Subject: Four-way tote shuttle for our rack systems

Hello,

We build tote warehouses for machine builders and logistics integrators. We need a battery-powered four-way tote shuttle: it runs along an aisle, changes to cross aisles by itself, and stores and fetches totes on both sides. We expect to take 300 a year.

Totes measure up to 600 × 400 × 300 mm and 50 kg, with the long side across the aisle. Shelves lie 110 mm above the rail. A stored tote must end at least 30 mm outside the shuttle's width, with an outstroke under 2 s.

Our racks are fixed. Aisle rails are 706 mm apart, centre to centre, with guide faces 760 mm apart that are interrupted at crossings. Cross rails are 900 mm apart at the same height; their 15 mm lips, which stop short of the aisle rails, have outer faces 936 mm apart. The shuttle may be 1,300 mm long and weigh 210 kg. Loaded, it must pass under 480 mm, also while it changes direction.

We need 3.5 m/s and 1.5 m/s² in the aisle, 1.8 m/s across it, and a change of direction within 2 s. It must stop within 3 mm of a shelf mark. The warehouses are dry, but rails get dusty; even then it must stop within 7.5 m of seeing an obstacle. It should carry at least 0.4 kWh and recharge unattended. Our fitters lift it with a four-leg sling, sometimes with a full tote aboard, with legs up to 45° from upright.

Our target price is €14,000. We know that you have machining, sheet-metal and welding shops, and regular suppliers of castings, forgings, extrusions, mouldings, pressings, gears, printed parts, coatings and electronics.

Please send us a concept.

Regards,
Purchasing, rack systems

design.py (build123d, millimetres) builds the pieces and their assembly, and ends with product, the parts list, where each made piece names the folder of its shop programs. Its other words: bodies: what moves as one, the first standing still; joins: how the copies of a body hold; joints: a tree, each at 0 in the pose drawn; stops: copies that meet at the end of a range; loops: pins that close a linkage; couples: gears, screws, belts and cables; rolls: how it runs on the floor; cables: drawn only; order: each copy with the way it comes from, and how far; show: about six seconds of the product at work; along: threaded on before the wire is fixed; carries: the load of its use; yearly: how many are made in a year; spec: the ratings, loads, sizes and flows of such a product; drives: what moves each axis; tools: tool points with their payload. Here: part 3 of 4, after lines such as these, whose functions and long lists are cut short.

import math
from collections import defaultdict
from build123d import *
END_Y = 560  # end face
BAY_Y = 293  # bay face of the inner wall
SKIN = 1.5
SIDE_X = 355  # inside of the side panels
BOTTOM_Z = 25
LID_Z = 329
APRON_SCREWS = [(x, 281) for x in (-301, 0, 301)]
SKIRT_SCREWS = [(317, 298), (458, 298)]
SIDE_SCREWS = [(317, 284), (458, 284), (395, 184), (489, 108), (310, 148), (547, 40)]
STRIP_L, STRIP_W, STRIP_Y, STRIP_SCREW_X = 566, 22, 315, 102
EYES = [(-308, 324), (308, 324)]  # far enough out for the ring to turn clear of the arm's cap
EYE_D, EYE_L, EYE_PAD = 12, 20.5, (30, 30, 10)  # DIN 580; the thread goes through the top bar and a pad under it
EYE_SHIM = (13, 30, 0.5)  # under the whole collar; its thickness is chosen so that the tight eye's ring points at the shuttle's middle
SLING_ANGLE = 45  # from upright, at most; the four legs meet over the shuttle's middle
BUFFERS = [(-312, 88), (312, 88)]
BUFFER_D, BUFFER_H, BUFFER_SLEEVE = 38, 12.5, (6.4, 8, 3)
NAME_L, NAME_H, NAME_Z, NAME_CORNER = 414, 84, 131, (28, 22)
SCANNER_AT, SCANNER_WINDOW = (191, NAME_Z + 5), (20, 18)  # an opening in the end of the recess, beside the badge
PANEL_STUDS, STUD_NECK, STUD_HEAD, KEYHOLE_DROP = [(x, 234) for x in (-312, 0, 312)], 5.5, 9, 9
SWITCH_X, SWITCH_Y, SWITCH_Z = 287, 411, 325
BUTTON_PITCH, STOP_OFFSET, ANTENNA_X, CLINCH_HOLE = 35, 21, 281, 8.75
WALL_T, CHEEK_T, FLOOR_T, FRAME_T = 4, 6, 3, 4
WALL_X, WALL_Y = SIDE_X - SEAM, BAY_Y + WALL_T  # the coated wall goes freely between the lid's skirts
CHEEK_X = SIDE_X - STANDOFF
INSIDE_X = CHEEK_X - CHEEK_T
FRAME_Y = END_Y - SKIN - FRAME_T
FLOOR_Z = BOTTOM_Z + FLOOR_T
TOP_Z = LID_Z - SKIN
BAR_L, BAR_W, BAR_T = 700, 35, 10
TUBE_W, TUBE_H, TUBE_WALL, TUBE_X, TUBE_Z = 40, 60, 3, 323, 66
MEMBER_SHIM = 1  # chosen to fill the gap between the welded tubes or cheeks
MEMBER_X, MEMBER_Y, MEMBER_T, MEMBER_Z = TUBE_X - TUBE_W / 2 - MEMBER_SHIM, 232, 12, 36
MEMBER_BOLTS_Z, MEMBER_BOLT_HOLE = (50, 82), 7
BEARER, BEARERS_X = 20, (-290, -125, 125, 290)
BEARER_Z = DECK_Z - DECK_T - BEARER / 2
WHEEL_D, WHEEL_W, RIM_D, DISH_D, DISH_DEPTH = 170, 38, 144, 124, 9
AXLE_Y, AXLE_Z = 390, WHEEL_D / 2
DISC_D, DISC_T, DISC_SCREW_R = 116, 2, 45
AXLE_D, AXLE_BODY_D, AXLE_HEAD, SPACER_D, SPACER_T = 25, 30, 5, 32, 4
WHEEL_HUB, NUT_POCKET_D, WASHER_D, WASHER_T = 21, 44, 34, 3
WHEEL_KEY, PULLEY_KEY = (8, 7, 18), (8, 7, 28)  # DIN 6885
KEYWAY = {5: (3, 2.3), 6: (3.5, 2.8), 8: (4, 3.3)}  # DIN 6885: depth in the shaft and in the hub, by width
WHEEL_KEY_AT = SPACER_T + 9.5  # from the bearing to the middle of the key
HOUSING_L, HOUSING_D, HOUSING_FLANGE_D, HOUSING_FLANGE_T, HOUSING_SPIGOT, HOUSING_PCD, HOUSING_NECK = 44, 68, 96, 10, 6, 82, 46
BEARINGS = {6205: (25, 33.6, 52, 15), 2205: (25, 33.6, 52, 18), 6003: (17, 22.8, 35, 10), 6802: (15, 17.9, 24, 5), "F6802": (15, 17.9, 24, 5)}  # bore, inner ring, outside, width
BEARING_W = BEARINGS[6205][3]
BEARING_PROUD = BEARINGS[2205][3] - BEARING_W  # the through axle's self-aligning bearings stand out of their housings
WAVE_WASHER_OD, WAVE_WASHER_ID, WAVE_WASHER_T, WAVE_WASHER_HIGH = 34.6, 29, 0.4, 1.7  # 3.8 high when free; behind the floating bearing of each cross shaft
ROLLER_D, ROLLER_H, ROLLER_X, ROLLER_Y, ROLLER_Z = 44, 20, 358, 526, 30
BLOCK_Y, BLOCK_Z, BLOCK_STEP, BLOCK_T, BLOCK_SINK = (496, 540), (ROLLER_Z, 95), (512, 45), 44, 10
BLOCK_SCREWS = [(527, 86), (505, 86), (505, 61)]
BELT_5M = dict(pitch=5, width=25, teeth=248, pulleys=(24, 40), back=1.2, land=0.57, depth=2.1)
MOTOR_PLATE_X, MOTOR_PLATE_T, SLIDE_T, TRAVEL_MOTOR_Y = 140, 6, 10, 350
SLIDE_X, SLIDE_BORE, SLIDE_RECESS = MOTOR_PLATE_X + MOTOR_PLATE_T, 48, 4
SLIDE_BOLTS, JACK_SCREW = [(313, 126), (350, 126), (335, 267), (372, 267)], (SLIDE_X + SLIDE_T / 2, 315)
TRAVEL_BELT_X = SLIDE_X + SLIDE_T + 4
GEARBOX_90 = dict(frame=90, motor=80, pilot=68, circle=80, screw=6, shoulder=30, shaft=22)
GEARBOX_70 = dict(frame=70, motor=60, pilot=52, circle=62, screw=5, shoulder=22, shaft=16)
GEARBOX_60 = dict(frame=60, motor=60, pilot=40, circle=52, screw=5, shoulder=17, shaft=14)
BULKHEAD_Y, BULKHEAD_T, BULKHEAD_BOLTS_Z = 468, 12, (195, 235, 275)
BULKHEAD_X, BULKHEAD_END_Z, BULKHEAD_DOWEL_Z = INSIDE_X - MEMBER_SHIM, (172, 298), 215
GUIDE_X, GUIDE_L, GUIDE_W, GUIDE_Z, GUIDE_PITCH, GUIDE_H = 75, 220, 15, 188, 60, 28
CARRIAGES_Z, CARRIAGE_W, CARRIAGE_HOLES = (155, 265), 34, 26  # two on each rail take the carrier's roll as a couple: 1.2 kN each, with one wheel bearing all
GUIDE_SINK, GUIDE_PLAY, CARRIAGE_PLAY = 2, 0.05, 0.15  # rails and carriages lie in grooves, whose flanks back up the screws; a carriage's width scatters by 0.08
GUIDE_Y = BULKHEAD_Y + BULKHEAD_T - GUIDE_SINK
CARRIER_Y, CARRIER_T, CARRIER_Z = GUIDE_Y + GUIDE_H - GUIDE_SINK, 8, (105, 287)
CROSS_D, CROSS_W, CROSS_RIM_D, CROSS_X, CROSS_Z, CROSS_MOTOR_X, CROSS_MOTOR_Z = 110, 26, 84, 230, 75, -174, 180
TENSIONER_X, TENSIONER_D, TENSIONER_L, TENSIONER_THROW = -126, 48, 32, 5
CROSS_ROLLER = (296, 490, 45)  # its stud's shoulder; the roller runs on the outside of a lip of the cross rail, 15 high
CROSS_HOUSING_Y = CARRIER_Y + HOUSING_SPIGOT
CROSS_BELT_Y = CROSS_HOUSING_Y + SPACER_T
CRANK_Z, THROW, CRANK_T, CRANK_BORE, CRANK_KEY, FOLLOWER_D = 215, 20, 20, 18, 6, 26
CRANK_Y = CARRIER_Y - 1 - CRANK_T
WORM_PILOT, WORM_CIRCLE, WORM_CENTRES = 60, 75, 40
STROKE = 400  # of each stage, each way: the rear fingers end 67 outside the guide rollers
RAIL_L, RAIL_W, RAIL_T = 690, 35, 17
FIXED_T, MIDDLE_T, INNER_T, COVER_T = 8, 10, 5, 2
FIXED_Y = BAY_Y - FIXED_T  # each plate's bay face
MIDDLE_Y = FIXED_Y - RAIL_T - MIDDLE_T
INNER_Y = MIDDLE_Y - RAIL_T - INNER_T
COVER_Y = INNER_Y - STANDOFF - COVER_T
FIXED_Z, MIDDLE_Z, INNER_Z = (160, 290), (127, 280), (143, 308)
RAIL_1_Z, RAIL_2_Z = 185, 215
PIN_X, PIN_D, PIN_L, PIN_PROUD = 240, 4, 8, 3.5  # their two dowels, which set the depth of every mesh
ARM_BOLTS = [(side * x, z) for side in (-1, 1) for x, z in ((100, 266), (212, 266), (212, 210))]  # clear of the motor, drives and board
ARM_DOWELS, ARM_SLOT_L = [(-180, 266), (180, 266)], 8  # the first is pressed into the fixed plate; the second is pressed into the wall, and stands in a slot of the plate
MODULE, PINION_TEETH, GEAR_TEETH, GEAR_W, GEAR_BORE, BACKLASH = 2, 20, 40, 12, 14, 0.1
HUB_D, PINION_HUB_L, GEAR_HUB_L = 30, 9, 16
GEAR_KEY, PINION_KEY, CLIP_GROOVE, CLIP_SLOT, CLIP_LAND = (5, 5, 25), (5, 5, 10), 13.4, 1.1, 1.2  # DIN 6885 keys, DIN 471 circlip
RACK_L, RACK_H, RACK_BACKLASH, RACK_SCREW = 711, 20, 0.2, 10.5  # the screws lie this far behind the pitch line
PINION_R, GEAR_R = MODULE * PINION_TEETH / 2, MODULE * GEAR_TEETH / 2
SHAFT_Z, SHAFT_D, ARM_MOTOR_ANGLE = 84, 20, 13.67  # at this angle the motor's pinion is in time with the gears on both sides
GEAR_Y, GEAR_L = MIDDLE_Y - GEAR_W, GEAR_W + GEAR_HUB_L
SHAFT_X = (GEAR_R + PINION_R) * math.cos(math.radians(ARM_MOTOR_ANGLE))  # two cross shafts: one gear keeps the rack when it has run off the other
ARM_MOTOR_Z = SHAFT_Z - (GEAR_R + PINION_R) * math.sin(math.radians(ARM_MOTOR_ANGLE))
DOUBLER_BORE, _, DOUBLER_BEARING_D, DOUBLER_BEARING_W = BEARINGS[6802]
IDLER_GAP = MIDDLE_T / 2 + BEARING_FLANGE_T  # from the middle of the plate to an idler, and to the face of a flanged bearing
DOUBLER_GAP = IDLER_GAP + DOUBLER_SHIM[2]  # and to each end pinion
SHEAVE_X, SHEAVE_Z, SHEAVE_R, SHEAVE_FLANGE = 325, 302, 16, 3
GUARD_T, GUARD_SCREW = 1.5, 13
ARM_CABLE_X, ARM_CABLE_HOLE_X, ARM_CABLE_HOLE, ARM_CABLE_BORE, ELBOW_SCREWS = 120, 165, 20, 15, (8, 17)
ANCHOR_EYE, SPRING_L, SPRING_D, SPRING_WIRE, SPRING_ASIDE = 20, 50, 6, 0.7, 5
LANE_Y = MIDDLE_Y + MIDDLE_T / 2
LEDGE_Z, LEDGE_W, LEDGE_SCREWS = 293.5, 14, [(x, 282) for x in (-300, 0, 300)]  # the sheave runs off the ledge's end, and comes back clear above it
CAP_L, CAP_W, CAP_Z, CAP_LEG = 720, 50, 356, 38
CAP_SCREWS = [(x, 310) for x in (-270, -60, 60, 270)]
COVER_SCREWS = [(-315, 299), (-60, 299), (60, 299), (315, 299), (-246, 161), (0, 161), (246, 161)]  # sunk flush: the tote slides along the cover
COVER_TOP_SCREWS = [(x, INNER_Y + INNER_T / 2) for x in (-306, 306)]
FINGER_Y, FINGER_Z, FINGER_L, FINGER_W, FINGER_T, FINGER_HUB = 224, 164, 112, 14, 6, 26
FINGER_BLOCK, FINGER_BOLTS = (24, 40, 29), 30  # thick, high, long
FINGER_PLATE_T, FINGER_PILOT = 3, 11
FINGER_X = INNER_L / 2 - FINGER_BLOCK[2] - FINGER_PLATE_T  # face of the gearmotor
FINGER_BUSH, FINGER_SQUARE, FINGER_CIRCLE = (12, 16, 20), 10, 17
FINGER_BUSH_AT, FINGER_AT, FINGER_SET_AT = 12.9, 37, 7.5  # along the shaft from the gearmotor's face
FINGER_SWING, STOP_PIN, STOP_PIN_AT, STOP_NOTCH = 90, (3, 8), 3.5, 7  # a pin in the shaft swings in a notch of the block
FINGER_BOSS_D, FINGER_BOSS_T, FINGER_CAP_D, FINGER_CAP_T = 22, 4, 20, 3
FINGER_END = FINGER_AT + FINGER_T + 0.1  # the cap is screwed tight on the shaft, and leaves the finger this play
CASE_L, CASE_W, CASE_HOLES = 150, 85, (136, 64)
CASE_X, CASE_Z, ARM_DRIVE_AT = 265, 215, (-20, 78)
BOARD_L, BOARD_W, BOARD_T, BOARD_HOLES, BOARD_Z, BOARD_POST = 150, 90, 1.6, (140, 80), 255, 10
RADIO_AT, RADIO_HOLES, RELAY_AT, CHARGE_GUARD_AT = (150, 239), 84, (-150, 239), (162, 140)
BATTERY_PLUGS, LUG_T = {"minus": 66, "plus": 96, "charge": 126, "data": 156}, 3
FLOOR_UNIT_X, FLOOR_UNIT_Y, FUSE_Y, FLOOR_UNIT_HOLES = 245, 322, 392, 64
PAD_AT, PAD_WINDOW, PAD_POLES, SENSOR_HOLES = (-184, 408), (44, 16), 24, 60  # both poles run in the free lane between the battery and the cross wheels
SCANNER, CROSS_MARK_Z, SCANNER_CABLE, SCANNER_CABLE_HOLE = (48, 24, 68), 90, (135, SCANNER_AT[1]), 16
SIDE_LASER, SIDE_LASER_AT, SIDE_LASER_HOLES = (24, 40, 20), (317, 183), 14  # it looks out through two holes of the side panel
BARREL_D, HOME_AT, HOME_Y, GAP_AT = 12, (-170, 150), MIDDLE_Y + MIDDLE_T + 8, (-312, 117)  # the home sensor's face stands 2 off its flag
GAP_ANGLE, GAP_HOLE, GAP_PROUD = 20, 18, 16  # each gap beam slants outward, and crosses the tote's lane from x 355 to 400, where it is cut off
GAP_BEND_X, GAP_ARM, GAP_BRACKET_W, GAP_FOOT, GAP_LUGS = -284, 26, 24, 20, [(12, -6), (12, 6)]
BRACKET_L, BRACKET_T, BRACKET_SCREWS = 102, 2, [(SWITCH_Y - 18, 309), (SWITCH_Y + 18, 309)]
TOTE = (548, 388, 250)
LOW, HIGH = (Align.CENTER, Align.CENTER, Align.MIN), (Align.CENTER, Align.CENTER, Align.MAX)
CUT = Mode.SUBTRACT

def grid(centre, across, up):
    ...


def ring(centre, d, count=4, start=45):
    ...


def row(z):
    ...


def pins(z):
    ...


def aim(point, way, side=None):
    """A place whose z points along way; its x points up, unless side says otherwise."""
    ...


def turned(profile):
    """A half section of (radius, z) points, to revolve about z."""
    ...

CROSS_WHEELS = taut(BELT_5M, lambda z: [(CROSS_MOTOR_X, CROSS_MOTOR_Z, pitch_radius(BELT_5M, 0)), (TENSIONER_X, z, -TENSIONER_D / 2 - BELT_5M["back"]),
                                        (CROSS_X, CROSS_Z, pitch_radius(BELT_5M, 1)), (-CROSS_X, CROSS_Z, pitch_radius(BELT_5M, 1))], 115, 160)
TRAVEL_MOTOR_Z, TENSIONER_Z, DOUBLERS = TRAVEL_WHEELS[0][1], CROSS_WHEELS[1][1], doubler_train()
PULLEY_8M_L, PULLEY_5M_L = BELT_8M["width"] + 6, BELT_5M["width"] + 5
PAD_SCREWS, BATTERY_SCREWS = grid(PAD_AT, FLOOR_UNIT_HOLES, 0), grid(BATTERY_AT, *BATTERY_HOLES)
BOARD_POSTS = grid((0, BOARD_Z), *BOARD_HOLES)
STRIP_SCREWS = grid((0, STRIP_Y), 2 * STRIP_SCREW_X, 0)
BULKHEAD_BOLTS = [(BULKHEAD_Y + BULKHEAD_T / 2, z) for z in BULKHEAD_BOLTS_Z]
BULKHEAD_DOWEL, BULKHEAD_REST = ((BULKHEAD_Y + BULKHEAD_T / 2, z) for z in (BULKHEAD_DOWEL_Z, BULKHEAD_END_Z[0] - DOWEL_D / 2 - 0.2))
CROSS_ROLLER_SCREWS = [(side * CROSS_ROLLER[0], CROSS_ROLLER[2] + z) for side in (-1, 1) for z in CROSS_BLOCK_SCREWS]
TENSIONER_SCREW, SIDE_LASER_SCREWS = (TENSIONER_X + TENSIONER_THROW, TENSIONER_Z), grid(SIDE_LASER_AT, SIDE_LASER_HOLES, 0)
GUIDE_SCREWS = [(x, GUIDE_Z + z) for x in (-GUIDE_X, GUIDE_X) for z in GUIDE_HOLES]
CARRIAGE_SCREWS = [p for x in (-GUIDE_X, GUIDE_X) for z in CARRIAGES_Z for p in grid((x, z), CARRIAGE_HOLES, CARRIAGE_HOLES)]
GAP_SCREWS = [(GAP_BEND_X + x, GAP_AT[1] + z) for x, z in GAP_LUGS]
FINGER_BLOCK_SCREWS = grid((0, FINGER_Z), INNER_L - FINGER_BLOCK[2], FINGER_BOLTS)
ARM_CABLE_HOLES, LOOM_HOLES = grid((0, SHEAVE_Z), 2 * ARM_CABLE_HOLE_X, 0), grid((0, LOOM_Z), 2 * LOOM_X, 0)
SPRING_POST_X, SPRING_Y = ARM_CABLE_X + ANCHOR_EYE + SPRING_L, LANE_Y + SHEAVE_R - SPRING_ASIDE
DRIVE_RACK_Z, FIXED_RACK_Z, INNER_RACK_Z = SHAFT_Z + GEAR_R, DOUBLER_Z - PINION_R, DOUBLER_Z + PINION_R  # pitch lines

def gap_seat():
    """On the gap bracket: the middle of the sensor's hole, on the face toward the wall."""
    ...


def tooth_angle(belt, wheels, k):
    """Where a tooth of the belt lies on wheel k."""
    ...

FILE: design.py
def make_antenna():
    """The whip is folded over toward -x."""
    with BuildPart() as antenna:
        revolve(turned([(0, -8), (3, -8), (3, 0), (5.5, 0), (5.5, 12), (4.8, 13), (4.8, 26), (0, 26)]), Axis.Z)
        with Locations(aim((7, 0, 27), (-1, 0, 0))):
            Cone(5.2, 4, 92, align=LOW)
        fillet(antenna.edges().sort_by(Axis.X)[0], 2.5)
    return antenna.part


def make_tote():
    length, width, height = TOTE
    wall_l, wall_w, rim = length - 40, width - 40, 22
    with BuildPart() as tote:
        for z, size, high in [(0, (length, width - 8, 14), 8), (0, (wall_l, wall_w, 8), height), (height - rim, (length, width, 8), rim)]:
            with BuildSketch(Plane.XY.offset(z)):
                RectangleRounded(*size)
            extrude(amount=high)
        with Locations(*[(0, y) for y in (-150, -50, 50, 150)]):
            Box(wall_l + 22, 7, height, align=LOW)
        with Locations(*[(x, 0) for x in (-225, -135, -45, 45, 135, 225)]):
            Box(7, wall_w + 22, height, align=LOW)
        with BuildSketch(Plane.XZ) as grips:
            Polygon((length / 2 - 4, height - rim + 4), (length / 2 - 4, height - rim), (length / 2 + 12, height - rim - 20), (length / 2 + 16, height - rim - 18), (length / 2, height - rim + 4), align=None)
            mirror(about=Plane.YZ)
        extrude(amount=52, both=True)
        for z, size in [(4, (wall_l - 6, wall_w - 6, 6)), (height - 12, (length - 24, width - 24, 5))]:
            with BuildSketch(Plane.XY.offset(z)):
                RectangleRounded(*size)
            extrude(amount=height, mode=CUT)
    return tote.part


# ======== Where each copy sits, in the order of assembly

PLACES, BODIES, JOINS, JOINTS, COUPLES, LOOPS, STOPS, DRIVES = defaultdict(list), defaultdict(list, chassis=[]), [], [], [], [], [], []
AXLES = {}  # the axle of each wheel's body
RIGHT, LEFT, OUT, IN, UP, DOWN = (1, 0, 0), (-1, 0, 0), (0, 1, 0), (0, -1, 0), (0, 0, 1), (0, 0, -1)
ROUND_THE_BAR = [(0, 75, 0), (0, 0, 330)]  # the way out of a housing from under its top bar
ENDS = {"far": Location(), "near": Rot(0, 0, 180)}
# Every screw on a turning shaft, every set screw, and the studs of followers and rollers go in with thread locker.
SCREWS = {  # standard, thread, length
    "Cover screw": ("ISO7380", 4, 8), "Lid strip screw": ("ISO7380", 4, 12),
    **{f"Button screw M{d}x{length}": ("ISO7380", d, length) for d, lengths in {3: (6, 8, 12, 25), 4: (6, 8, 16), 5: (12, 16), 6: (12, 16, 20), 8: (16, 40)}.items() for length in lengths},
    **{f"Cap screw M{d}x{length}": ("ISO4762", d, length) for d, lengths in {4: (10,), 6: (10, 16, 20, 25, 40)}.items() for length in lengths},
    **{f"Countersunk screw M{d}x{length}": ("ISO10642", d, length) for d, lengths in {2: (6,), 3: (6, 10), 5: (12, 20, 40), 6: (20,)}.items() for length in lengths},
    **{f"Set screw M{d}x{length}": ("ISO4026", d, length) for d, length in ((3, 6), (5, 6), (6, 12))}}
KEYS = {"Wheel key": WHEEL_KEY, "Pulley key": PULLEY_KEY, "Gear key": GEAR_KEY, "Pinion key": PINION_KEY}
WASHER_M5, WASHER_M6 = (5.3, 10, 1), (6.4, 12, 1.6)


def numbers(vector):
    return [round(v, 4) + 0.0 for v in vector]


def across(y):
    """A flat piece that stands across the aisle, its lower face at y and its upper face toward the bay."""
    return Pos(0, y, 0) * Rot(90, 0, 0)


def outward(y):
    """The same with its upper face away from the bay, which turns it left for right."""
    return Pos(0, y, 0) * Rot(0, 0, 180) * Rot(90, 0, 0)


def along(x, thick=0, side=1):
    """A flat piece that stands along the aisle between x and x + thick, on that side."""
    return Plane.YZ.offset(x if side > 0 else -x - thick).location


def at_x(x, points, side):
    return [aim((x, y, z), (side, 0, 0)) for y, z in points]


def at_y(y, points, side):
    return [aim((x, y, z), (0, side, 0)) for x, z in points]


def at_z(z, points, side=1):
    return [aim((x, y, z), (0, 0, side)) for x, y in points]


def sling_way(x, y):
    """From the eye at x, y toward the hook."""
    return numbers(Vector(-x, -y, math.hypot(x, y) / math.tan(math.radians(SLING_ANGLE))).normalized())


def uppermost(tooth, teeth):
    """For a wheel across the aisle with a tooth at this angle from +x: the way to its topmost tooth, where its key lies."""
    step = 360 / teeth
    lean = math.radians((tooth - 90 + step / 2) % step - step / 2)
    return -math.sin(lean), 0, math.cos(lean)


class Bench:
    """Takes copies in the order in which they are fitted. Places and ways are given in its frame."""

    def __init__(self, frame=Location(), body="chassis", steps=None):
        self.frame, self.body, self.steps = frame, body, [] if steps is None else steps

    def at(self, place=Location(), body=None):
        """The same order of work, in another frame or for another body."""
        return Bench(self.frame * place, body or self.body, self.steps)

    def aside(self, body=None):
        """A group that is built up on its own."""
        return Bench(self.frame, body or self.body)

    def point(self, *point):
        return numbers((self.frame * Pos(*point)).position)

    def way(self, way, place=Location()):
        frame = self.frame * place
        return numbers((frame * Pos(*way)).position - frame.position)

    def copy(self, piece, place, body=None):
        PLACES[piece].append(self.frame * place)
        BODIES[body or self.body].append(f"{piece}-{len(PLACES[piece])}")
        return BODIES[body or self.body][-1]

    def step(self, names, way, travel, then):
        """The way out: one straight move, and any further moves that lead clear of what is there."""
        moves = [[v * travel for v in way], *map(self.way, then)]
        self.steps.append({"put": names, "path": moves} if then else {"put": names, "from": way, "travel": travel})
        return names

    def put(self, piece, place=Location(), way=None, travel=60, then=()):
        """One copy; without a way it comes down its own z."""
        return self.step([self.copy(piece, place)], self.way(way) if way else self.way(UP, place), travel, then)[0]

    def screws(self, piece, places, then=()):
        return self.step([self.copy(piece, place) for place in places], self.way(UP, places[0]), 10 + SCREWS.get(piece, (0, 0, 20))[2], then)

    def press(self, piece, places, seat, way=UP, travel=20):
        """Pins or bushes, pressed into one seat; way is in their own frame."""
        names = self.step([self.copy(piece, place) for place in places], self.way(way, places[0]), travel, ())
        for name in names:
            join(name, seat, "press")
        return names

    def dowels(self, seat, face, side, *points):
        """In the face of an arm's plate or rail."""
        self.press("Small dowel", at_y(face - side * (PIN_L - PIN_PROUD), points, side), seat)

    def unit(self, fixed, moving, body, place, way=UP, travel=60, turn=Location()):
        """The two parts of a bought unit; way is in the unit's own frame."""
        return self.step([self.copy(fixed, place), self.copy(moving, place * turn, body)], self.way(way, place), travel, ())

    def lay(self, piece, place, how):
        name = self.copy(piece, place)
        self.steps.append({"put": [name], "in_place": how})
        return name

    def take(self, name, group, *moves):
        self.steps.append({"group": name, "steps": group.steps})
        self.steps.append({"put": ["@" + name], "path": [self.way(move) for move in moves]})

    def joint(self, name, kind, point, axis, on=None, **more):
        JOINTS.append({"name": name, "type": kind, "on": on or self.body, "moves": name, "at": self.point(*point), "axis": self.way(axis), **more})


def join(a, b, how):
    JOINS.append([a, b, how])


def key_at(z, d, key):
    return Pos(d / 2 - KEYWAY[key[0]][0], 0, z) * Rot(0, 90, 0)


def weld_chassis(line):
    housings = {}
    for end, frame in ENDS.items():
        jig = line.at(frame)
        floor = jig.put(f"{end.title()} floor", Pos(0, 0, BOTTOM_Z))
        if end == "near":
            for nut in jig.screws("Clinch nut", at_z(FLOOR_Z, BATTERY_SCREWS)):
                join(nut, floor, "press")
        wall = jig.put("Inner wall", across(WALL_Y), UP, 320)
        cheeks = [jig.put("Cheek", along(INSIDE_X, CHEEK_T, side), UP, 320) for side in (-1, 1)]
        welds = [(wall, floor)] + [(cheek, other) for cheek in cheeks for other in (wall, floor)]
        if end == "far":
            plate = jig.put("Motor plate", along(MOTOR_PLATE_X), UP, 320)
            welds += [(plate, wall), (plate, floor)]
        bar = jig.put("Top bar", Pos(0, 0, TOP_Z - BAR_T))
        pads = [jig.put("Eye pad", Pos(x, y, TOP_Z - BAR_T - EYE_PAD[2]), OUT, 260) for x, y in EYES]
        bench = jig.aside()
        back = bench.put("End frame", across(FRAME_Y + FRAME_T))
        for nut in bench.screws("Clinch nut", at_y(FRAME_Y, BUFFERS, -1)):
            join(nut, back, "press")
        jig.take(f"{end} end frame", bench, (0, 60, 0))
        for a, b in welds + [(bar, wall)] + [(pad, bar) for pad in pads] + [(other, cheek) for cheek in cheeks for other in (bar, back)]:
            join(a, b, "weld")  # MAG stitch fillets
        housings[end] = dict(zip((-1, 1), cheeks), wall=wall)
        if end == "far":
            tubes = [line.put("Connecting tube", turn * Pos(TUBE_X, 0, TUBE_Z), IN) for turn in ENDS.values()]
    for tube in tubes:
        for housing in housings.values():
            join(tube, housing["wall"], "weld")
    return housings, dict(zip(ENDS, tubes))


def fit_gear(shaft, piece, length):
    """In the frame of its seat: key, gear and circlip."""
    shaft.put(f"{piece} key", key_at(length / 2, GEAR_BORE, KEYS[f"{piece} key"]), RIGHT, 15)
    gear = shaft.put(piece, travel=length + 13)
    shaft.lay("Circlip", Pos(0, 0, length), "opened")
    return gear


def set_on_key(shaft, z, bore=GEAR_BORE):
    key_top = bore / 2 - KEYWAY[GEAR_KEY[0]][0] + GEAR_KEY[1]
    shaft.screws("Set screw M5x6", [aim((key_top + SCREWS["Set screw M5x6"][2], 0, z), RIGHT)])


def fit_bearing(bench, number, place, body, seat, shaft=None, way=UP):
    """Its rings are pressed into the seat and onto the shaft, if these are named."""
    outer, inner = bench.unit(f"Bearing {number} outer ring", f"Bearing {number} inner ring", body, place, way, 90)
    for bearing_ring, partner in ((outer, seat), (inner, shaft)):
        if partner:
            join(bearing_ring, partner, "press")
    return inner


def fit_arm_drive(line, tubes):
    """The motor's pinion turns two cross shafts; each has a gear under either arm's rack."""
    bench, outside, shafts = line.aside(), MEMBER_Y + MEMBER_T, {"left cross shaft": -SHAFT_X, "right cross shaft": SHAFT_X}
    tooth = {x: 90 + math.degrees(x / GEAR_R) for x in shafts.values()}  # in time with the racks
    keys = {x: uppermost(angle, GEAR_TEETH) for x, angle in tooth.items()}
    members = {}
    for end, frame in ENDS.items():
        half = bench.at(frame)
        members[end] = half.put("Cross member", outward(MEMBER_Y))
        for place in at_y(MEMBER_Y, LOOM_HOLES, 1):
            half.put("Member grommet", place, travel=20)
        if end == "far":
            for x in BEARERS_X:
                bench.put("Deck bearer", Pos(x, 0, BEARER_Z), IN)
        half.screws("Cap screw M6x25", at_y(outside, [(x, BEARER_Z) for x in BEARERS_X], 1))
        if end == "near":
            break
        eye = (BEARERS_X[2] - BEARER / 2, 42.5, BEARER_Z)
        bench.put("Load sensor", aim(eye, LEFT))
        bench.screws("Button screw M3x25", at_x(eye[0] - 11, grid(eye[1:], 25, 0), -1))
        for body, x in shafts.items():
            bench.put("Wave spring", aim((x, MEMBER_Y + BEARINGS[6003][3], SHAFT_Z), IN))
            spindle = bench.aside()
            shaft = spindle.at(body=body).put("Cross shaft", aim((x, 0, SHAFT_Z), OUT, keys[x]))
            for y, way in ((MEMBER_Y - WAVE_WASHER_HIGH, OUT), (-MEMBER_Y, IN)):
                fit_bearing(spindle, 6003, aim((x, y, SHAFT_Z), way), body, None, shaft)
            bench.take(body, spindle, (0, -70, 0))
            line.joint(body, "hinge", (x, 0, SHAFT_Z), OUT)

    centre = (0, -MEMBER_Y, ARM_MOTOR_Z)
    key = uppermost(180 + 180 / PINION_TEETH - ARM_MOTOR_ANGLE - (tooth[-SHAFT_X] + ARM_MOTOR_ANGLE) * GEAR_TEETH / PINION_TEETH, PINION_TEETH)
    seat = aim(centre, IN, LEFT)
    motor = bench.unit("Arm motor", "Arm motor shaft", "arm motor", seat, DOWN, 60, seat.inverse() * aim(centre, IN, key))
    bench.screws("Countersunk screw M5x20", at_y(-outside, ring(centre[::2], GEARBOX_60["circle"]), -1))
    line.joint("arm motor", "hinge", centre, OUT)
    rotor = bench.at(aim((0, -GEAR_Y, ARM_MOTOR_Z), IN, key), "arm motor")
    pinion = rotor.put("Motor pinion", travel=25)
    set_on_key(rotor, GEAR_W + PINION_HUB_L / 2)
    gears = defaultdict(list)
    for end, side in (("far", 1), ("near", -1)):
        for body, x in shafts.items():
            shaft = bench.at(aim((x, side * GEAR_Y, SHAFT_Z), (0, side, 0), keys[x]), body)
            gears[end].append(fit_gear(shaft, "Gear", GEAR_L))
            set_on_key(shaft, GEAR_W + GEAR_HUB_L / 2)
    line.take("arm drive", bench, (0, 0, 330))

    wall = MEMBER_X + MEMBER_SHIM + TUBE_WALL
    for end, frame in ENDS.items():
        half, y = line.at(frame), MEMBER_Y + MEMBER_T / 2
        for side in (-1, 1):
            half.put("Member shim", along(MEMBER_X, MEMBER_SHIM, side) * Pos(y, TUBE_Z), UP, 70)
            half.press("Long dowel", at_x(side * wall, [(y, TUBE_Z)], -side), tubes[end] if side > 0 else members[end], DOWN, 60)  # it sets the gears' depth in the racks
            half.screws("Cap screw M6x16", at_x(side * wall, [(y, z) for z in MEMBER_BOLTS_Z], side), [(side * TUBE_W, 0, 0)])
    COUPLES.extend([{"follows": "arm motor", "drive": "left cross shaft", "ratio": -GEAR_TEETH / PINION_TEETH, "between": [pinion, gears["near"][0]]},
                    {"follows": "right cross shaft", "drive": "arm motor", "ratio": -PINION_TEETH / GEAR_TEETH, "between": [gears["near"][1], pinion]}])
    DRIVES.append({"joint": "near middle", "by": motor, "rated": 595, "peak": 1200, "speed": 625, "brake": True})  # 1.27 N m x 10 x 2 x 0.94 on a radius of 40
    return gears


def fit_finger(bench, end, side):
    name = f"{end} {'right' if bench.way((side, 0, 0))[0] > 0 else 'left'} finger"
    unit, down = bench.aside().at(aim((side * FINGER_X, FINGER_Y, FINGER_Z), (side, 0, 0), IN)), Rot(0, 0, side * FINGER_SWING / 2)
    turning, spindle = unit.at(body=name), unit.at(down, name)
    motor = unit.unit("Finger motor", "Finger motor shaft", name, Location(), turn=down)
    unit.put("Finger plate")
    unit.screws("Countersunk screw M2x6", at_z(FINGER_PLATE_T, grid((0, 0), 0, FINGER_CIRCLE)))
    pin, = spindle.press("Stop pin", [aim((STOP_PIN_AT, 0, FINGER_SET_AT), RIGHT)], spindle.put("Finger shaft"))
    spindle.screws("Set screw M3x6", [aim((-7.5, 0, FINGER_SET_AT), LEFT)])
    body = unit.put("Finger block", Pos(0, 0, FINGER_PLATE_T))
    unit.screws("Button screw M3x8", at_z(0, grid((0, 0), 0, FINGER_BOLTS), -1))
    unit.press("Finger bush", [Pos(0, 0, FINGER_BUSH_AT)], body, travel=40)
    turning.put("Mirrored finger" if side > 0 else "Finger", Pos(0, 0, FINGER_AT + FINGER_T) * Rot(180, 0, 0), UP)
    turning.put("Finger cap", Pos(0, 0, FINGER_END))
    turning.screws("Countersunk screw M3x10", [Pos(0, 0, FINGER_END + FINGER_CAP_T)])
    bench.take(name + " unit", unit, (0, -60, 0))
    bench.joint(name, "hinge", (side * FINGER_X, FINGER_Y, FINGER_Z), LEFT, range=[0, FINGER_SWING])
    STOPS.extend({"joint": name, "at": angle, "between": [pin, body]} for angle in (0, FINGER_SWING))
    DRIVES.append({"joint": name, "by": motor, "rated": 0.5, "peak": 1, "speed": 360})


def fit_twin_pinions(seat, plate, body):
    """In the frame of the plate's middle: a shaft in two flanged bearings, with a pinion on either side.

    The first bearing is pressed onto the shaft on the bench. The second is pressed on by both its rings, with the anvil under the shaft's end and the plate.
    """
    sides, place, spindle = [seat.at(turn, body) for turn in (Location(), Rot(180, 0, 0))], Pos(0, 0, IDLER_GAP - DOUBLER_BEARING_W), seat.aside()
    shaft = spindle.at(body=body).put("Doubler shaft")
    fit_bearing(spindle, "F6802", place, body, plate, shaft)
    seat.take(body, spindle, (0, 0, 40))
    fit_bearing(sides[1].at(body=seat.body), "F6802", place, body, plate, shaft)
    for side in sides:
        side.put("Doubler shim", Pos(0, 0, IDLER_GAP))
    return [fit_gear(side.at(Pos(0, 0, DOUBLER_GAP)), "Pinion", GEAR_W) for side in sides]


def fit_idler_pinion(stud, plate, body):
    """In the frame of the plate's middle: a stud, and on it an idler with its two bearings."""
    shaft, = stud.press("Idler shaft", [Location()], plate, DOWN, 40)
    wheel = stud.aside(body).at(Pos(0, 0, IDLER_GAP))
    idler = wheel.put("Idler pinion")
    fit_bearing(wheel, 6802, Location(), stud.body, idler, shaft, DOWN)
    wheel.at(body=stud.body).put("Idler spacer", Pos(0, 0, DOUBLER_BEARING_W))
    fit_bearing(wheel, 6802, Pos(0, 0, GEAR_W - DOUBLER_BEARING_W), stud.body, idler, shaft)
    stud.take(body, wheel, (0, 0, 30))
    stud.put("Doubler shim", Pos(0, 0, IDLER_GAP + GEAR_W))
    stud.lay("Circlip", Pos(0, 0, DOUBLER_GAP + GEAR_W), "opened")
    return [idler]


def fit_doublers(arm, end, plate, hand):
    """Five pinions in a train on the wall's side; the two at its ends roll on the fixed rack, and their twins drive the inner one. At least one of each is always in its rack."""
    train = []
    for k, (x, z, tooth) in enumerate(DOUBLERS):
        body, centre, fit = f"{end} doubler {k + 1}", (x, LANE_Y, z), fit_twin_pinions if k in (0, len(DOUBLERS) - 1) else fit_idler_pinion
        train.append((body, fit(arm.at(aim(centre, OUT, uppermost(tooth, PINION_TEETH))), plate, body)))
        arm.joint(body, "hinge", centre, (0, hand, 0))
    for (before, driver), (body, follower) in zip(train, train[1:]):
        COUPLES.append({"follows": body, "drive": before, "ratio": -1, "between": [follower[0], driver[0]]})
    return train


def fit_rail(arm, name, face, z, bodies, slots_x, way):
    """Each member takes a dowel of its plate, and carries one of its own, which stands in that plate's slot."""
    bench = arm.aside(bodies[0])
    members = bench.unit("Arm rail", "Arm slider", bodies[1], across(face) * Pos(0, z))
    for member, body, x, y, side in zip(members, bodies, slots_x, (face, face - RAIL_T), (1, -1)):
        bench.at(body=body).dowels(member, y, side, (x, z))
    arm.take(name, bench, (0, 60 * way, 0))
    return members


def fit_arm(line, end, gear, wall):
    middle, inner, sheave = (f"{end} {part}" for part in ("middle", "inner", "sheave"))
    hand = line.way(RIGHT)[0]  # both arms count their stroke along the shuttle's +x
    back, inner_back, drive_row, inner_row, fixed_row = MIDDLE_Y + MIDDLE_T, INNER_Y + INNER_T, DRIVE_RACK_Z + RACK_SCREW, INNER_RACK_Z + RACK_SCREW, FIXED_RACK_Z - RACK_SCREW
    lengthwise = Rot(0, 90 - 90 * hand, 0)
    line.press("Dowel", at_y(WALL_Y, ARM_DOWELS[1:], -1), wall)
    line.put("Arm grommet", aim((-hand * ARM_CABLE_HOLE_X, BAY_Y, SHEAVE_Z), OUT), travel=20)
    spring_post = line.put("Spring post", aim((-hand * SPRING_POST_X, BAY_Y, SHEAVE_Z), IN))
    line.put("Arm cap", Pos(0, BAY_Y, CAP_Z), IN)
    line.screws("Button screw M4x6", at_y(BAY_Y - SKIN, CAP_SCREWS, -1))

    arm = line.aside(middle)
    plate = arm.put("Middle plate", across(back))
    arm.dowels(plate, MIDDLE_Y, -1, *pins(drive_row), (PIN_X, RAIL_2_Z))
    arm.dowels(plate, back, 1, (PIN_X, RAIL_1_Z))
    drive_rack = arm.put("Rack", Pos(0, GEAR_Y, DRIVE_RACK_Z) * Rot(-90, 0, 0), IN)
    arm.screws("Button screw M5x16", at_y(back, row(drive_row), 1))
    if end == "far":
        arm.screws("Cap screw M6x10", at_y(back, [HOME_AT], 1))  # its head is the one flag that the home sensor sees
    rail_2 = fit_rail(arm, f"{end} inner rail", MIDDLE_Y, RAIL_2_Z, (middle, inner), (-PIN_X, PIN_X), -1)
    arm.screws("Rail washer", at_y(back, row(RAIL_2_Z), 1))  # they keep the screws' tips out of the slider's way
    arm.screws("Button screw M5x16", at_y(back + WASHER_M5[2], row(RAIL_2_Z), 1))
    rail_1 = fit_rail(arm, f"{end} outer rail", FIXED_Y, RAIL_1_Z, ("chassis", middle), (PIN_X, -PIN_X), 1)
    arm.screws("Button screw M5x16", at_y(MIDDLE_Y, row(RAIL_1_Z), -1))
    (first, first_pinions), *_, (last, last_pinions) = fit_doublers(arm, end, plate, hand)
    post = (hand * SHEAVE_X, LANE_Y, MIDDLE_Z[1])
    guard = arm.at(Pos(post) * Rot(0, 0, 90 - 90 * hand))
    guard.put("Sheave guard")
    guard.screws("Button screw M3x8", [Pos(-GUARD_SCREW, 0, GUARD_T)])
    guard.unit("Sheave pin", "Sheave", sheave, Pos(0, 0, GUARD_T))

    stage = arm.aside(inner)
    stage.dowels(stage.put("Inner plate", across(inner_back)), inner_back, 1, *pins(inner_row), (-PIN_X, RAIL_2_Z))
    inner_rack = stage.put("Rack", across(inner_back + GEAR_W) * Pos(0, INNER_RACK_Z) * Rot(0, 0, 180), OUT)
    stage.screws("Button screw M5x12", at_y(INNER_Y, row(inner_row), -1))
    stage.put("Cable elbow", aim((-hand * ARM_CABLE_X, inner_back, SHEAVE_Z), OUT, (hand, 0, 0)))
    stage.screws("Button screw M3x12", at_y(INNER_Y, [(-hand * (ARM_CABLE_X + x), SHEAVE_Z) for x in ELBOW_SCREWS], -1))
    for side in (-1, 1):
        fit_finger(stage, end, side)
    stage.screws("Button screw M4x16", at_y(inner_back, FINGER_BLOCK_SCREWS, 1))
    arm.take(f"{end} inner stage", stage, (0, -60, 0))
    front = arm.at(body=inner)
    front.screws("Button screw M5x12", at_y(INNER_Y, row(RAIL_2_Z), -1))
    front.screws("Cover standoff", at_y(INNER_Y, COVER_SCREWS, -1))
    front.put("Inner cover", outward(COVER_Y), IN)
    front.screws("Countersunk screw M3x6", at_y(COVER_Y, COVER_SCREWS, -1))
    front.screws("Button screw M3x6", at_z(INNER_Z[1] + COVER_T, COVER_TOP_SCREWS))

    base = arm.aside("chassis")
    fixed = base.put("Fixed plate", outward(FIXED_Y))
    base.dowels(fixed, FIXED_Y, -1, *pins(fixed_row), (-PIN_X, RAIL_1_Z))
    fixed_rack = base.put("Rack", outward(FIXED_Y - GEAR_W) * Pos(0, FIXED_RACK_Z), IN)
    base.screws("Countersunk screw M5x20", at_y(BAY_Y, row(fixed_row), 1))
    base.put("Cable ledge", Pos(0, FIXED_Y, 0), IN)
    base.screws("Button screw M3x8", at_y(FIXED_Y - SKIN, LEDGE_SCREWS, -1))
    base.press("Dowel", at_y(FIXED_Y, ARM_DOWELS[:1], 1), fixed)
    arm.take(f"{end} fixed stage", base, (0, 60, 0))
    arm.at(body="chassis").screws("Countersunk screw M5x12", at_y(BAY_Y, row(RAIL_1_Z), 1))
    line.take(f"{end} arm", arm, (0, -150, 0), (0, 0, 260))
    line.screws("Button screw M6x12", at_y(WALL_Y, ARM_BOLTS, 1), ROUND_THE_BAR)
    anchor = line.put("Cable anchor", Pos(-hand * ARM_CABLE_X, LANE_Y + SHEAVE_R, SHEAVE_Z) * lengthwise, UP, 20, [(-hand * 300, 0, 0)])  # in through the cap's open end
    spring = line.lay("Cable spring", Pos(-hand * (ARM_CABLE_X + ANCHOR_EYE), SPRING_Y, SHEAVE_Z) * lengthwise, "opened")  # it keeps the flat cable taut
    for eye in (anchor, spring_post):
        join(spring, eye, "linked")

    line.joint(middle, "slide", (0, FIXED_Y - RAIL_T / 2, RAIL_1_Z), (hand, 0, 0), range=[-STROKE, STROKE])
    line.joint(inner, "slide", (0, MIDDLE_Y - RAIL_T / 2, RAIL_2_Z), (hand, 0, 0), middle, range=[-STROKE, STROKE])
    line.joint(sheave, "hinge", post, UP, middle)
    STOPS.extend({"joint": joint, "at": side * STROKE, "between": rail} for joint, rail in ((middle, rail_1), (inner, rail_2)) for side in (-1, 1))
    if end == "near":
        COUPLES.append({"follows": "left cross shaft", "drive": middle, "ratio": 1 / math.radians(GEAR_R), "between": [gear[0], drive_rack]})
    else:
        COUPLES.append({"follows": middle, "drive": "right cross shaft", "ratio": math.radians(GEAR_R), "between": [drive_rack, gear[1]]})
    COUPLES.extend([{"follows": first, "drive": middle, "ratio": 1 / math.radians(PINION_R), "between": [first_pinions[0], fixed_rack]},
                    {"follows": inner, "drive": last, "ratio": math.radians(PINION_R), "between": [inner_rack, last_pinions[1]]}])


def fit_housing(bench):
    """In the frame of its spigot's end: a bearing housing, its four screws and its shim."""
    housing = bench.put("Bearing housing", travel=30)
    bench.screws("Cap screw M6x16", at_z(HOUSING_SPIGOT + HOUSING_FLANGE_T, ring((0, 0), HOUSING_PCD)), [(0, 0, 25), (330, 0, 0)])
    bench.put("Bearing shim", Pos(0, 0, BEARING_W), DOWN)
    return housing


def fit_bearing_pair(bench, housing, body):
    first = fit_bearing(bench, 6205, Location(), body, housing, way=DOWN)
    bench.at(body=body).put("Bearing spacer", Pos(0, 0, BEARING_W))
    return [first, fit_bearing(bench, 6205, Pos(0, 0, HOUSING_L - BEARING_W), body, housing)]


def clamp_hub(axle, length):
    axle.put("End washer", Pos(0, 0, SPACER_T + length))
    join(axle.put("Button screw M8x16", Pos(0, 0, SPACER_T + length + WASHER_T), travel=26), AXLES[axle.body], "glue")  # thread locker only: the screw can be undone


def key_hub(axle, at=WHEEL_KEY_AT):
    axle.put(*("Wheel shim", Pos(0, 0, BEARING_PROUD)) if axle.body == "travel" else ("Wheel spacer",))
    axle.put("Wheel key", key_at(at, AXLE_D, WHEEL_KEY), RIGHT, 10)

def fit_wheel(axle, kind):
    """In the frame of the bearing's face: spacer, key, wheel, washer and end screw."""
    key_hub(axle)
    wheel = axle.aside()
    core = wheel.put(f"{kind} core", Pos(0, 0, SPACER_T))
    tread = wheel.put(f"{kind} tyre", Pos(0, 0, SPACER_T))
    join(tread, core, "overmould")
    axle.take(tread.lower(), wheel, (0, 0, 60))
    clamp_hub(axle, WHEEL_HUB)
    return tread


def fit_travel_drive(line):
    """The through axle in the far housing, its motor and its belt. Its two bearings align themselves to what the welds have left.

    To change the belt, the motor is let down, a wheel comes off, and the bearing housing is pushed inward off its bearing; the belt passes over it and through the cheek.
    """
    hubs = [line.at(aim((side * CHEEK_X, AXLE_Y, AXLE_Z), (-side, 0, 0))) for side in (-1, 1)]
    housings = [fit_housing(hub) for hub in hubs]
    centre, face, slide = (SLIDE_X, TRAVEL_MOTOR_Y, TRAVEL_MOTOR_Z), SLIDE_X + SLIDE_T, line.aside()
    slide.put("Motor slide", along(SLIDE_X))
    motor = slide.unit("Travel motor", "Travel motor shaft", "travel motor", aim(centre, RIGHT), DOWN)
    slide.screws("Button screw M6x20", at_x(face, ring(centre[1:], GEARBOX_90["circle"]), 1))
    rotor = slide.at(aim((TRAVEL_BELT_X, *centre[1:]), RIGHT), "travel motor")
    small = rotor.put("Travel motor pulley", travel=45)
    rotor.screws("Set screw M6x12", [aim((GEARBOX_90["shaft"] / 2 + 2.5 + 12, 0, PULLEY_8M_L / 2), RIGHT)])
    line.take("travel motor on its slide", slide, (0, 100, 0), (0, 0, 230))
    line.screws("Countersunk screw M5x40", at_z(TOP_Z, [JACK_SCREW]))
    past_the_pulley = [(40, 0, 0), *ROUND_THE_BAR]
    line.screws("Washer", at_x(face, SLIDE_BOLTS, 1), past_the_pulley)
    line.screws("Cap screw M6x20", at_x(face + WASHER_M6[2], SLIDE_BOLTS, 1), past_the_pulley)
    axle, middle = line.at(aim((0, AXLE_Y, AXLE_Z), RIGHT), "travel"), TRAVEL_BELT_X + PULLEY_8M_L / 2
    large = axle.put("Travel axle pulley", Pos(0, 0, TRAVEL_BELT_X), IN, 100)
    belt = line.lay("Travel belt", along(middle), "wound")  # laid over the flanges with the motor let down
    keyed = axle.aside()
    shaft = AXLES["travel"] = keyed.put("Drive axle")
    keyed.put("Pulley key", key_at(middle, AXLE_BODY_D, PULLEY_KEY), RIGHT, 15)
    axle.take("keyed axle", keyed, (0, 0, 730))
    axle.screws("Set screw M6x12", [aim((AXLE_BODY_D / 2 + 3 + 12, 0, middle), RIGHT)])
    for hub, housing in zip(hubs, housings):
        fit_bearing(hub, 2205, Pos(0, 0, -BEARING_PROUD), "travel", housing, shaft, DOWN)
    line.joint("travel", "hinge", (0, AXLE_Y, AXLE_Z), LEFT)
    line.joint("travel motor", "hinge", centre, LEFT)
    COUPLES.append({"follows": "travel motor", "drive": "travel", "between": [small, large], "belt": belt})
    DRIVES.append({"joint": "travel", "by": motor, "rated": 20, "peak": 45, "speed": 2700, "brake": True})  # 3.18 N m x 5 x 32 / 24 x 0.95; 4 m/s. The servo drive limits the peak of 60 to 45, to spare the belt


def fit_idler(line, side, body):
    hub = line.at(aim((side * CHEEK_X, AXLE_Y, AXLE_Z), (-side, 0, 0)))
    rings = fit_bearing_pair(hub, fit_housing(hub), body)
    axle = AXLES[body] = hub.at(body=body).put("Stub axle", aim((0, 0, HOUSING_L), DOWN, RIGHT), UP, 90)
    for inner in rings:
        join(inner, axle, "press")
    line.joint(body, "hinge", (side * CHEEK_X, AXLE_Y, AXLE_Z), RIGHT)


def fit_cross_truck(truck, end):
    """The carrier with two wheels, the motor and the belt that drives both, and two rollers that guide it along the cross rail."""
    driven, second, rotor, tensioner = (f"{end} cross {part}" for part in ("travel", "axle", "motor", "tensioner"))
    front, axis = CARRIER_Y + CARRIER_T, (0, truck.way(OUT)[1], 0)
    key = lambda k: uppermost(tooth_angle(BELT_5M, CROSS_WHEELS, k), BELT_5M["pulleys"][k > 0])
    truck.put("Wheel carrier", across(front))
    large = {}
    for k, body in ((3, driven), (2, second)):
        centre = (CROSS_WHEELS[k][0], CROSS_HOUSING_Y, CROSS_Z)
        hub, turning, seat = truck.at(aim(centre, IN)), truck.at(aim(centre, IN, key(k)), body), truck.at(aim(centre, OUT, key(k)), body)
        rings = fit_bearing_pair(hub, fit_housing(hub), body)
        axle = AXLES[body] = turning.put("Cross axle", aim((0, 0, HOUSING_L / 2), DOWN, RIGHT), DOWN, 110)
        for inner in rings:
            join(inner, axle, "press")
        fit_wheel(turning.at(Pos(0, 0, HOUSING_L)), "Cross wheel")
        key_hub(seat, SPACER_T + PULLEY_5M_L / 2)
        large[body] = seat.put("Cross axle pulley", Pos(0, 0, SPACER_T))
        clamp_hub(seat, PULLEY_5M_L)
        truck.joint(body, "hinge", centre, axis)
    for side in (-1, 1):
        roller, centre = f"{end} {'right' if truck.way((side, 0, 0))[0] > 0 else 'left'} cross roller", (side * CROSS_ROLLER[0], *CROSS_ROLLER[1:])
        truck.put("Cross roller block", Pos(centre), (side, 0, 0))
        truck.screws("Cap screw M6x20", at_y(front, [(x, z) for x, z in CROSS_ROLLER_SCREWS if x * side > 0], 1))
        truck.unit("Guide roller pin", "Guide roller", roller, aim(centre, DOWN))
        truck.joint(roller, "hinge", centre, UP)
    centre = (CROSS_MOTOR_X, CARRIER_Y, CROSS_MOTOR_Z)
    motor = truck.unit("Cross motor", "Cross motor shaft", rotor, aim(centre, OUT), DOWN, turn=aim(centre, OUT).inverse() * aim(centre, OUT, key(0)))
    truck.screws("Button screw M5x16", at_y(front, ring(centre[::2], GEARBOX_70["circle"]), 1))
    seat = truck.at(aim((CROSS_MOTOR_X, CROSS_BELT_Y, CROSS_MOTOR_Z), OUT, key(0)), rotor)
    small = seat.put("Cross motor pulley")
    set_on_key(seat, PULLEY_5M_L / 2, GEARBOX_70["shaft"])
    truck.joint(rotor, "hinge", centre, axis)
    belt = truck.lay("Cross belt", across(CROSS_BELT_Y + PULLEY_5M_L / 2), "wound")  # it lies slack over the flanges until the tensioner goes in
    truck.unit("Tensioner hub", "Tensioner", tensioner, aim((TENSIONER_X, front, TENSIONER_Z), OUT, RIGHT))
    truck.screws("Button screw M8x40", at_y(front + TENSIONER_L, [TENSIONER_SCREW], 1))
    truck.joint(tensioner, "hinge", (TENSIONER_X, front, TENSIONER_Z), axis)
    COUPLES.extend([{"follows": rotor, "drive": driven, "between": [small, large[driven]], "belt": belt}, {"follows": second, "drive": driven, "between": [large[second], large[driven]], "belt": belt}])
    DRIVES.append({"joint": driven, "by": motor, "rated": 10, "peak": 30, "speed": 2160, "brake": True})  # 1.27 N m x 5 x 40 / 24 x 0.95


def fit_cross_module(line, end, cheeks):
    carrier, crank, face = f"{end} carrier", f"{end} lift", BULKHEAD_Y + BULKHEAD_T
    line.joint(crank, "hinge", (0, CRANK_Y, CRANK_Z), OUT, range=[0, 180])
    line.joint(carrier, "slide", (GUIDE_X, GUIDE_Y + GUIDE_H / 2, sum(CARRIAGES_Z) / 2), UP)
    module = line.aside()
    module.put("Bulkhead", across(face))
    module.put("Bulkhead grommet", aim((SCANNER_CABLE[0], BULKHEAD_Y, SCANNER_CABLE[1]), OUT), travel=20)
    for x in (-GUIDE_X, GUIDE_X):
        rail = module.copy("Guide rail", aim((x, GUIDE_Y, GUIDE_Z), OUT))
        module.step([rail, *[module.copy("Guide carriage", aim((x, GUIDE_Y, z), OUT), carrier) for z in CARRIAGES_Z]], module.way(OUT), 60, ())
    module.screws("Button screw M5x16", at_y(BULKHEAD_Y, GUIDE_SCREWS, -1))
    mount(module, "Obstacle laser", aim((SCANNER_AT[0], face, SCANNER_AT[1]), OUT, RIGHT), grid((0, 0), SENSOR_HOLES, 0), ())
    mount(module, "Mark sensor", aim((0, BULKHEAD_Y, CROSS_MARK_Z), IN, RIGHT), grid((0, 0), SENSOR_HOLES, 0), ())  # it looks down on the cross rail
    worm = module.unit("Lift motor", "Lift motor shaft", crank, aim((0, BULKHEAD_Y, CRANK_Z), OUT), DOWN, turn=Rot(0, 0, 180))
    module.screws("Countersunk screw M6x20", at_y(face, ring((0, CRANK_Z), WORM_CIRCLE), 1))
    arm = module.at(aim((0, CRANK_Y, CRANK_Z), OUT, DOWN), crank)
    arm.put("Crank")
    arm.screws("Set screw M5x6", [aim((CRANK_BORE / 2 + 2.5 + 6, 0, CRANK_T / 2), RIGHT)])
    truck = module.aside(carrier)
    fit_cross_truck(truck, end)
    module.take(f"{end} cross truck", truck, (0, GUIDE_SINK + 1, 0), (0, 0, -2 * THROW), (0, 200, 0))  # it comes in low, with its wheels under the bulkhead
    module.at(body=carrier).screws("Cap screw M4x10", at_y(CARRIER_Y + CARRIER_T, CARRIAGE_SCREWS, 1))
    arm.put("Cam follower", Pos(-THROW, 0, CRANK_T))  # through the carrier's slot

    # The module is set down on two pins; shims fill the gaps, and two dowels fix its height and bear its load. With these drawn, it lifts out.
    for side in (-1, 1):
        line.press("Long dowel", at_x(side * CHEEK_X, [BULKHEAD_REST], -side), cheeks[side], DOWN)
    line.take(f"{end} cross module", module, (0, 0, 350))
    for side in (-1, 1):
        line.put("Bulkhead shim", along(BULKHEAD_X, MEMBER_SHIM, side), UP, 150)
        line.press("Long dowel", at_x(side * CHEEK_X, [BULKHEAD_DOWEL], -side), cheeks[side], DOWN)
        line.screws("Cap screw M6x20", at_x(side * CHEEK_X, BULKHEAD_BOLTS, side))
    LOOPS.append({"between": [carrier, crank], "type": "slot", "at": line.point(0, CARRIER_Y + CARRIER_T / 2, CRANK_Z + THROW), "axis": line.way(OUT), "along": line.way(RIGHT)})
    DRIVES.append({"joint": crank, "by": worm, "rated": 39, "peak": 80, "speed": 360, "brake": True})  # 1.27 N m x 50 x 0.62


def mount(line, piece, place, points, then=ROUND_THE_BAR):
    """A unit on its lugs; the points are in its own frame."""
    line.put(piece, place, travel=10, then=then)
    line.screws("Button screw M3x6", [place * lug for lug in at_z(LUG_T, points)], then)


def fit_floor_unit(line, piece, x, y=FLOOR_UNIT_Y, then=ROUND_THE_BAR):
    mount(line, piece, Pos(x, y, FLOOR_Z), grid((0, 0), FLOOR_UNIT_HOLES, 0), then)


def fit_home_sensor(line):
    line.put("Home sensor", aim((HOME_AT[0], HOME_Y, HOME_AT[1]), IN), OUT, 30, [(30, 50, 0), (0, 0, 330)])
    line.put("Home sensor nut", at_y(WALL_Y, [HOME_AT], 1)[0], travel=42)


def fit_gap_sensor(line, end):
    """Two nuts hold it in its bracket. It looks through the wall, across the edge of the deck and the gap to the shelf."""
    bracket, slant = line.aside().at(aim((GAP_BEND_X, WALL_Y, GAP_AT[1]), OUT, RIGHT)), math.radians(GAP_ANGLE)
    bracket.put("Gap bracket")
    seat = bracket.at(gap_seat())
    seat.put("Gap sensor", Pos(0, 0, -GAP_PROUD) * Rot(180, 0, 0), UP, 30)
    seat.put("Home sensor nut", Rot(180, 0, 0), travel=20)
    seat.put("Home sensor nut", Pos(0, 0, BRACKET_T), travel=30)
    line.take(f"{end} gap sensor", bracket, (20 * math.sin(slant), 20 * math.cos(slant), 0), (30, 50, 0), (0, 0, 330))
    line.screws("Button screw M3x6", at_y(WALL_Y + BRACKET_T, GAP_SCREWS, 1), ROUND_THE_BAR)


def fit_electrics(line, end):
    case, lugs = grid((0, 0), *CASE_HOLES), grid((0, 0), RADIO_HOLES, 0)
    for place in at_y(BAY_Y, LOOM_HOLES, 1):
        line.put("Grommet", place, travel=20)
    mount(line, "Two-axis drive", aim((-CASE_X, WALL_Y, CASE_Z), OUT, DOWN), case)
    mount(line, "Travel drive" if end == "far" else "Converter", aim((CASE_X, WALL_Y, CASE_Z), OUT), case)
    if end == "far":
        return
    for piece, (x, z), points in (("Radio", RADIO_AT, lugs), ("Safety relay", RELAY_AT, lugs), ("Charge guard", CHARGE_GUARD_AT, grid((0, 0), FLOOR_UNIT_HOLES, 0))):
        mount(line, piece, aim((x, WALL_Y, z), OUT), points)
    line.screws("Board standoff", at_y(WALL_Y, BOARD_POSTS, 1))
    line.put("Control board", outward(WALL_Y + BOARD_POST) * Pos(0, BOARD_Z))
    line.screws("Button screw M3x6", at_y(WALL_Y + BOARD_POST + BOARD_T, BOARD_POSTS, 1))


def fit_switches(line, end):
    for side, bracket in ((1, "Antenna bracket"), (-1, "Stop bracket" if end == "far" else "Button bracket")):
        name = line.put(bracket, Pos(side * INSIDE_X, SWITCH_Y, SWITCH_Z) * Rot(0, 0, 90 - 90 * side))
        if side > 0:
            join(line.put("Clinch nut", aim((ANTENNA_X, SWITCH_Y, SWITCH_Z - BRACKET_T), DOWN), travel=10, then=[(-50, 0, 0), (0, 0, 60)]), name, "press")
        line.screws("Button screw M4x8", at_x(side * (INSIDE_X - BRACKET_T), BRACKET_SCREWS, -side))
    kind, offsets = ("Stop button", [STOP_OFFSET]) if end == "far" else ("Push button", [-BUTTON_PITCH, 0, BUTTON_PITCH])
    points = [(-SWITCH_X, SWITCH_Y + y) for y in offsets]
    for place in at_z(SWITCH_Z, points):
        line.put(kind, place)
    for place in at_z(SWITCH_Z - BRACKET_T, points, -1):
        line.put(kind + " nut", place, travel=46, then=[(55, 0, 0), (0, 0, 100)])


def fit_side(line, end, side, axle):
    """Side laser, side panel, aisle wheel and guide roller of one corner."""
    line.put("Side laser", aim((side * CHEEK_X, *SIDE_LASER_AT), (side, 0, 0), OUT))
    line.screws("Button screw M3x25", at_x(side * (CHEEK_X + SIDE_LASER[2]), SIDE_LASER_SCREWS, side))
    line.screws("Standoff", at_x(side * CHEEK_X, SIDE_SCREWS + SKIRT_SCREWS, side))
    line.put("Side panel", along(SIDE_X, SKIN, side), (side, 0, 0))
    line.screws("Cover screw", at_x(side * (SIDE_X + SKIN), SIDE_SCREWS, side))
    hub = line.at(aim((side * CHEEK_X, AXLE_Y, AXLE_Z), (side, 0, 0)), axle)
    tread = fit_wheel(hub, "Wheel")
    dish = SPACER_T + WHEEL_W - DISH_DEPTH
    hub.put("Wheel disc", Pos(0, 0, dish))
    hub.screws("Button screw M3x8", at_z(dish + DISC_T, ring((0, 0), 2 * DISC_SCREW_R, 3, 0)))
    line.put("Roller block" if side > 0 else "Left roller block", aim((side * CHEEK_X, 0, 0), (side, 0, 0), (0, side, 0)))
    line.screws("Cap screw M6x40", at_x(side * (CHEEK_X + BLOCK_T - BLOCK_SINK), BLOCK_SCREWS, side))
    roller, centre = f"{end} {'right' if line.way((side, 0, 0))[0] > 0 else 'left'} roller", (side * ROLLER_X, ROLLER_Y, ROLLER_Z)
    line.unit("Guide roller pin", "Guide roller", roller, aim(centre, DOWN))
    line.joint(roller, "hinge", centre, UP)
    return tread


def fit_covers(line, end):
    front = line.aside()
    panel = front.put("End panel", across(END_Y))
    for stud in front.screws("Panel stud", at_y(END_Y - SKIN, PANEL_STUDS, -1)):
        join(stud, panel, "weld")  # capacitor discharge, which leaves the face unmarked
    join(front.put("Nameplate", outward(END_Y - SKIN) * Pos(0, NAME_Z), IN), panel, "glue")  # elastic polyurethane, in the rim's rebate
    line.take(f"{end} end panel", front, (0, 0, -KEYHOLE_DROP), (0, 60, 0))  # its studs slide up into their keyholes, and the buffers' screws lock it
    line.screws("Buffer", at_y(END_Y, BUFFERS, 1))
    line.screws("Buffer sleeve", at_y(END_Y, BUFFERS, 1))
    line.screws("Button screw M6x16", at_y(END_Y + BUFFER_SLEEVE[2], BUFFERS, 1))
    line.put(f"{end.title()} lid", travel=120)
    line.put("Lid strip", Pos(0, STRIP_Y, LID_Z))
    line.screws("Lid strip screw", at_z(LID_Z + SKIN, STRIP_SCREWS))
    line.screws("Cover screw", at_y(END_Y, APRON_SCREWS, 1))
    for side in (-1, 1):
        line.screws("Cover screw", at_x(side * (SIDE_X + SKIN), SKIRT_SCREWS, side))
    line.screws("Eye bolt shim", at_z(TOP_Z, EYES))
    line.screws("Eye bolt", [aim((x, y, TOP_Z + EYE_SHIM[2]), UP, (x, y, 0)) for x, y in EYES])  # each ring lies in the plane of its sling leg
    line.put("Antenna", Pos(ANTENNA_X, SWITCH_Y, SWITCH_Z))
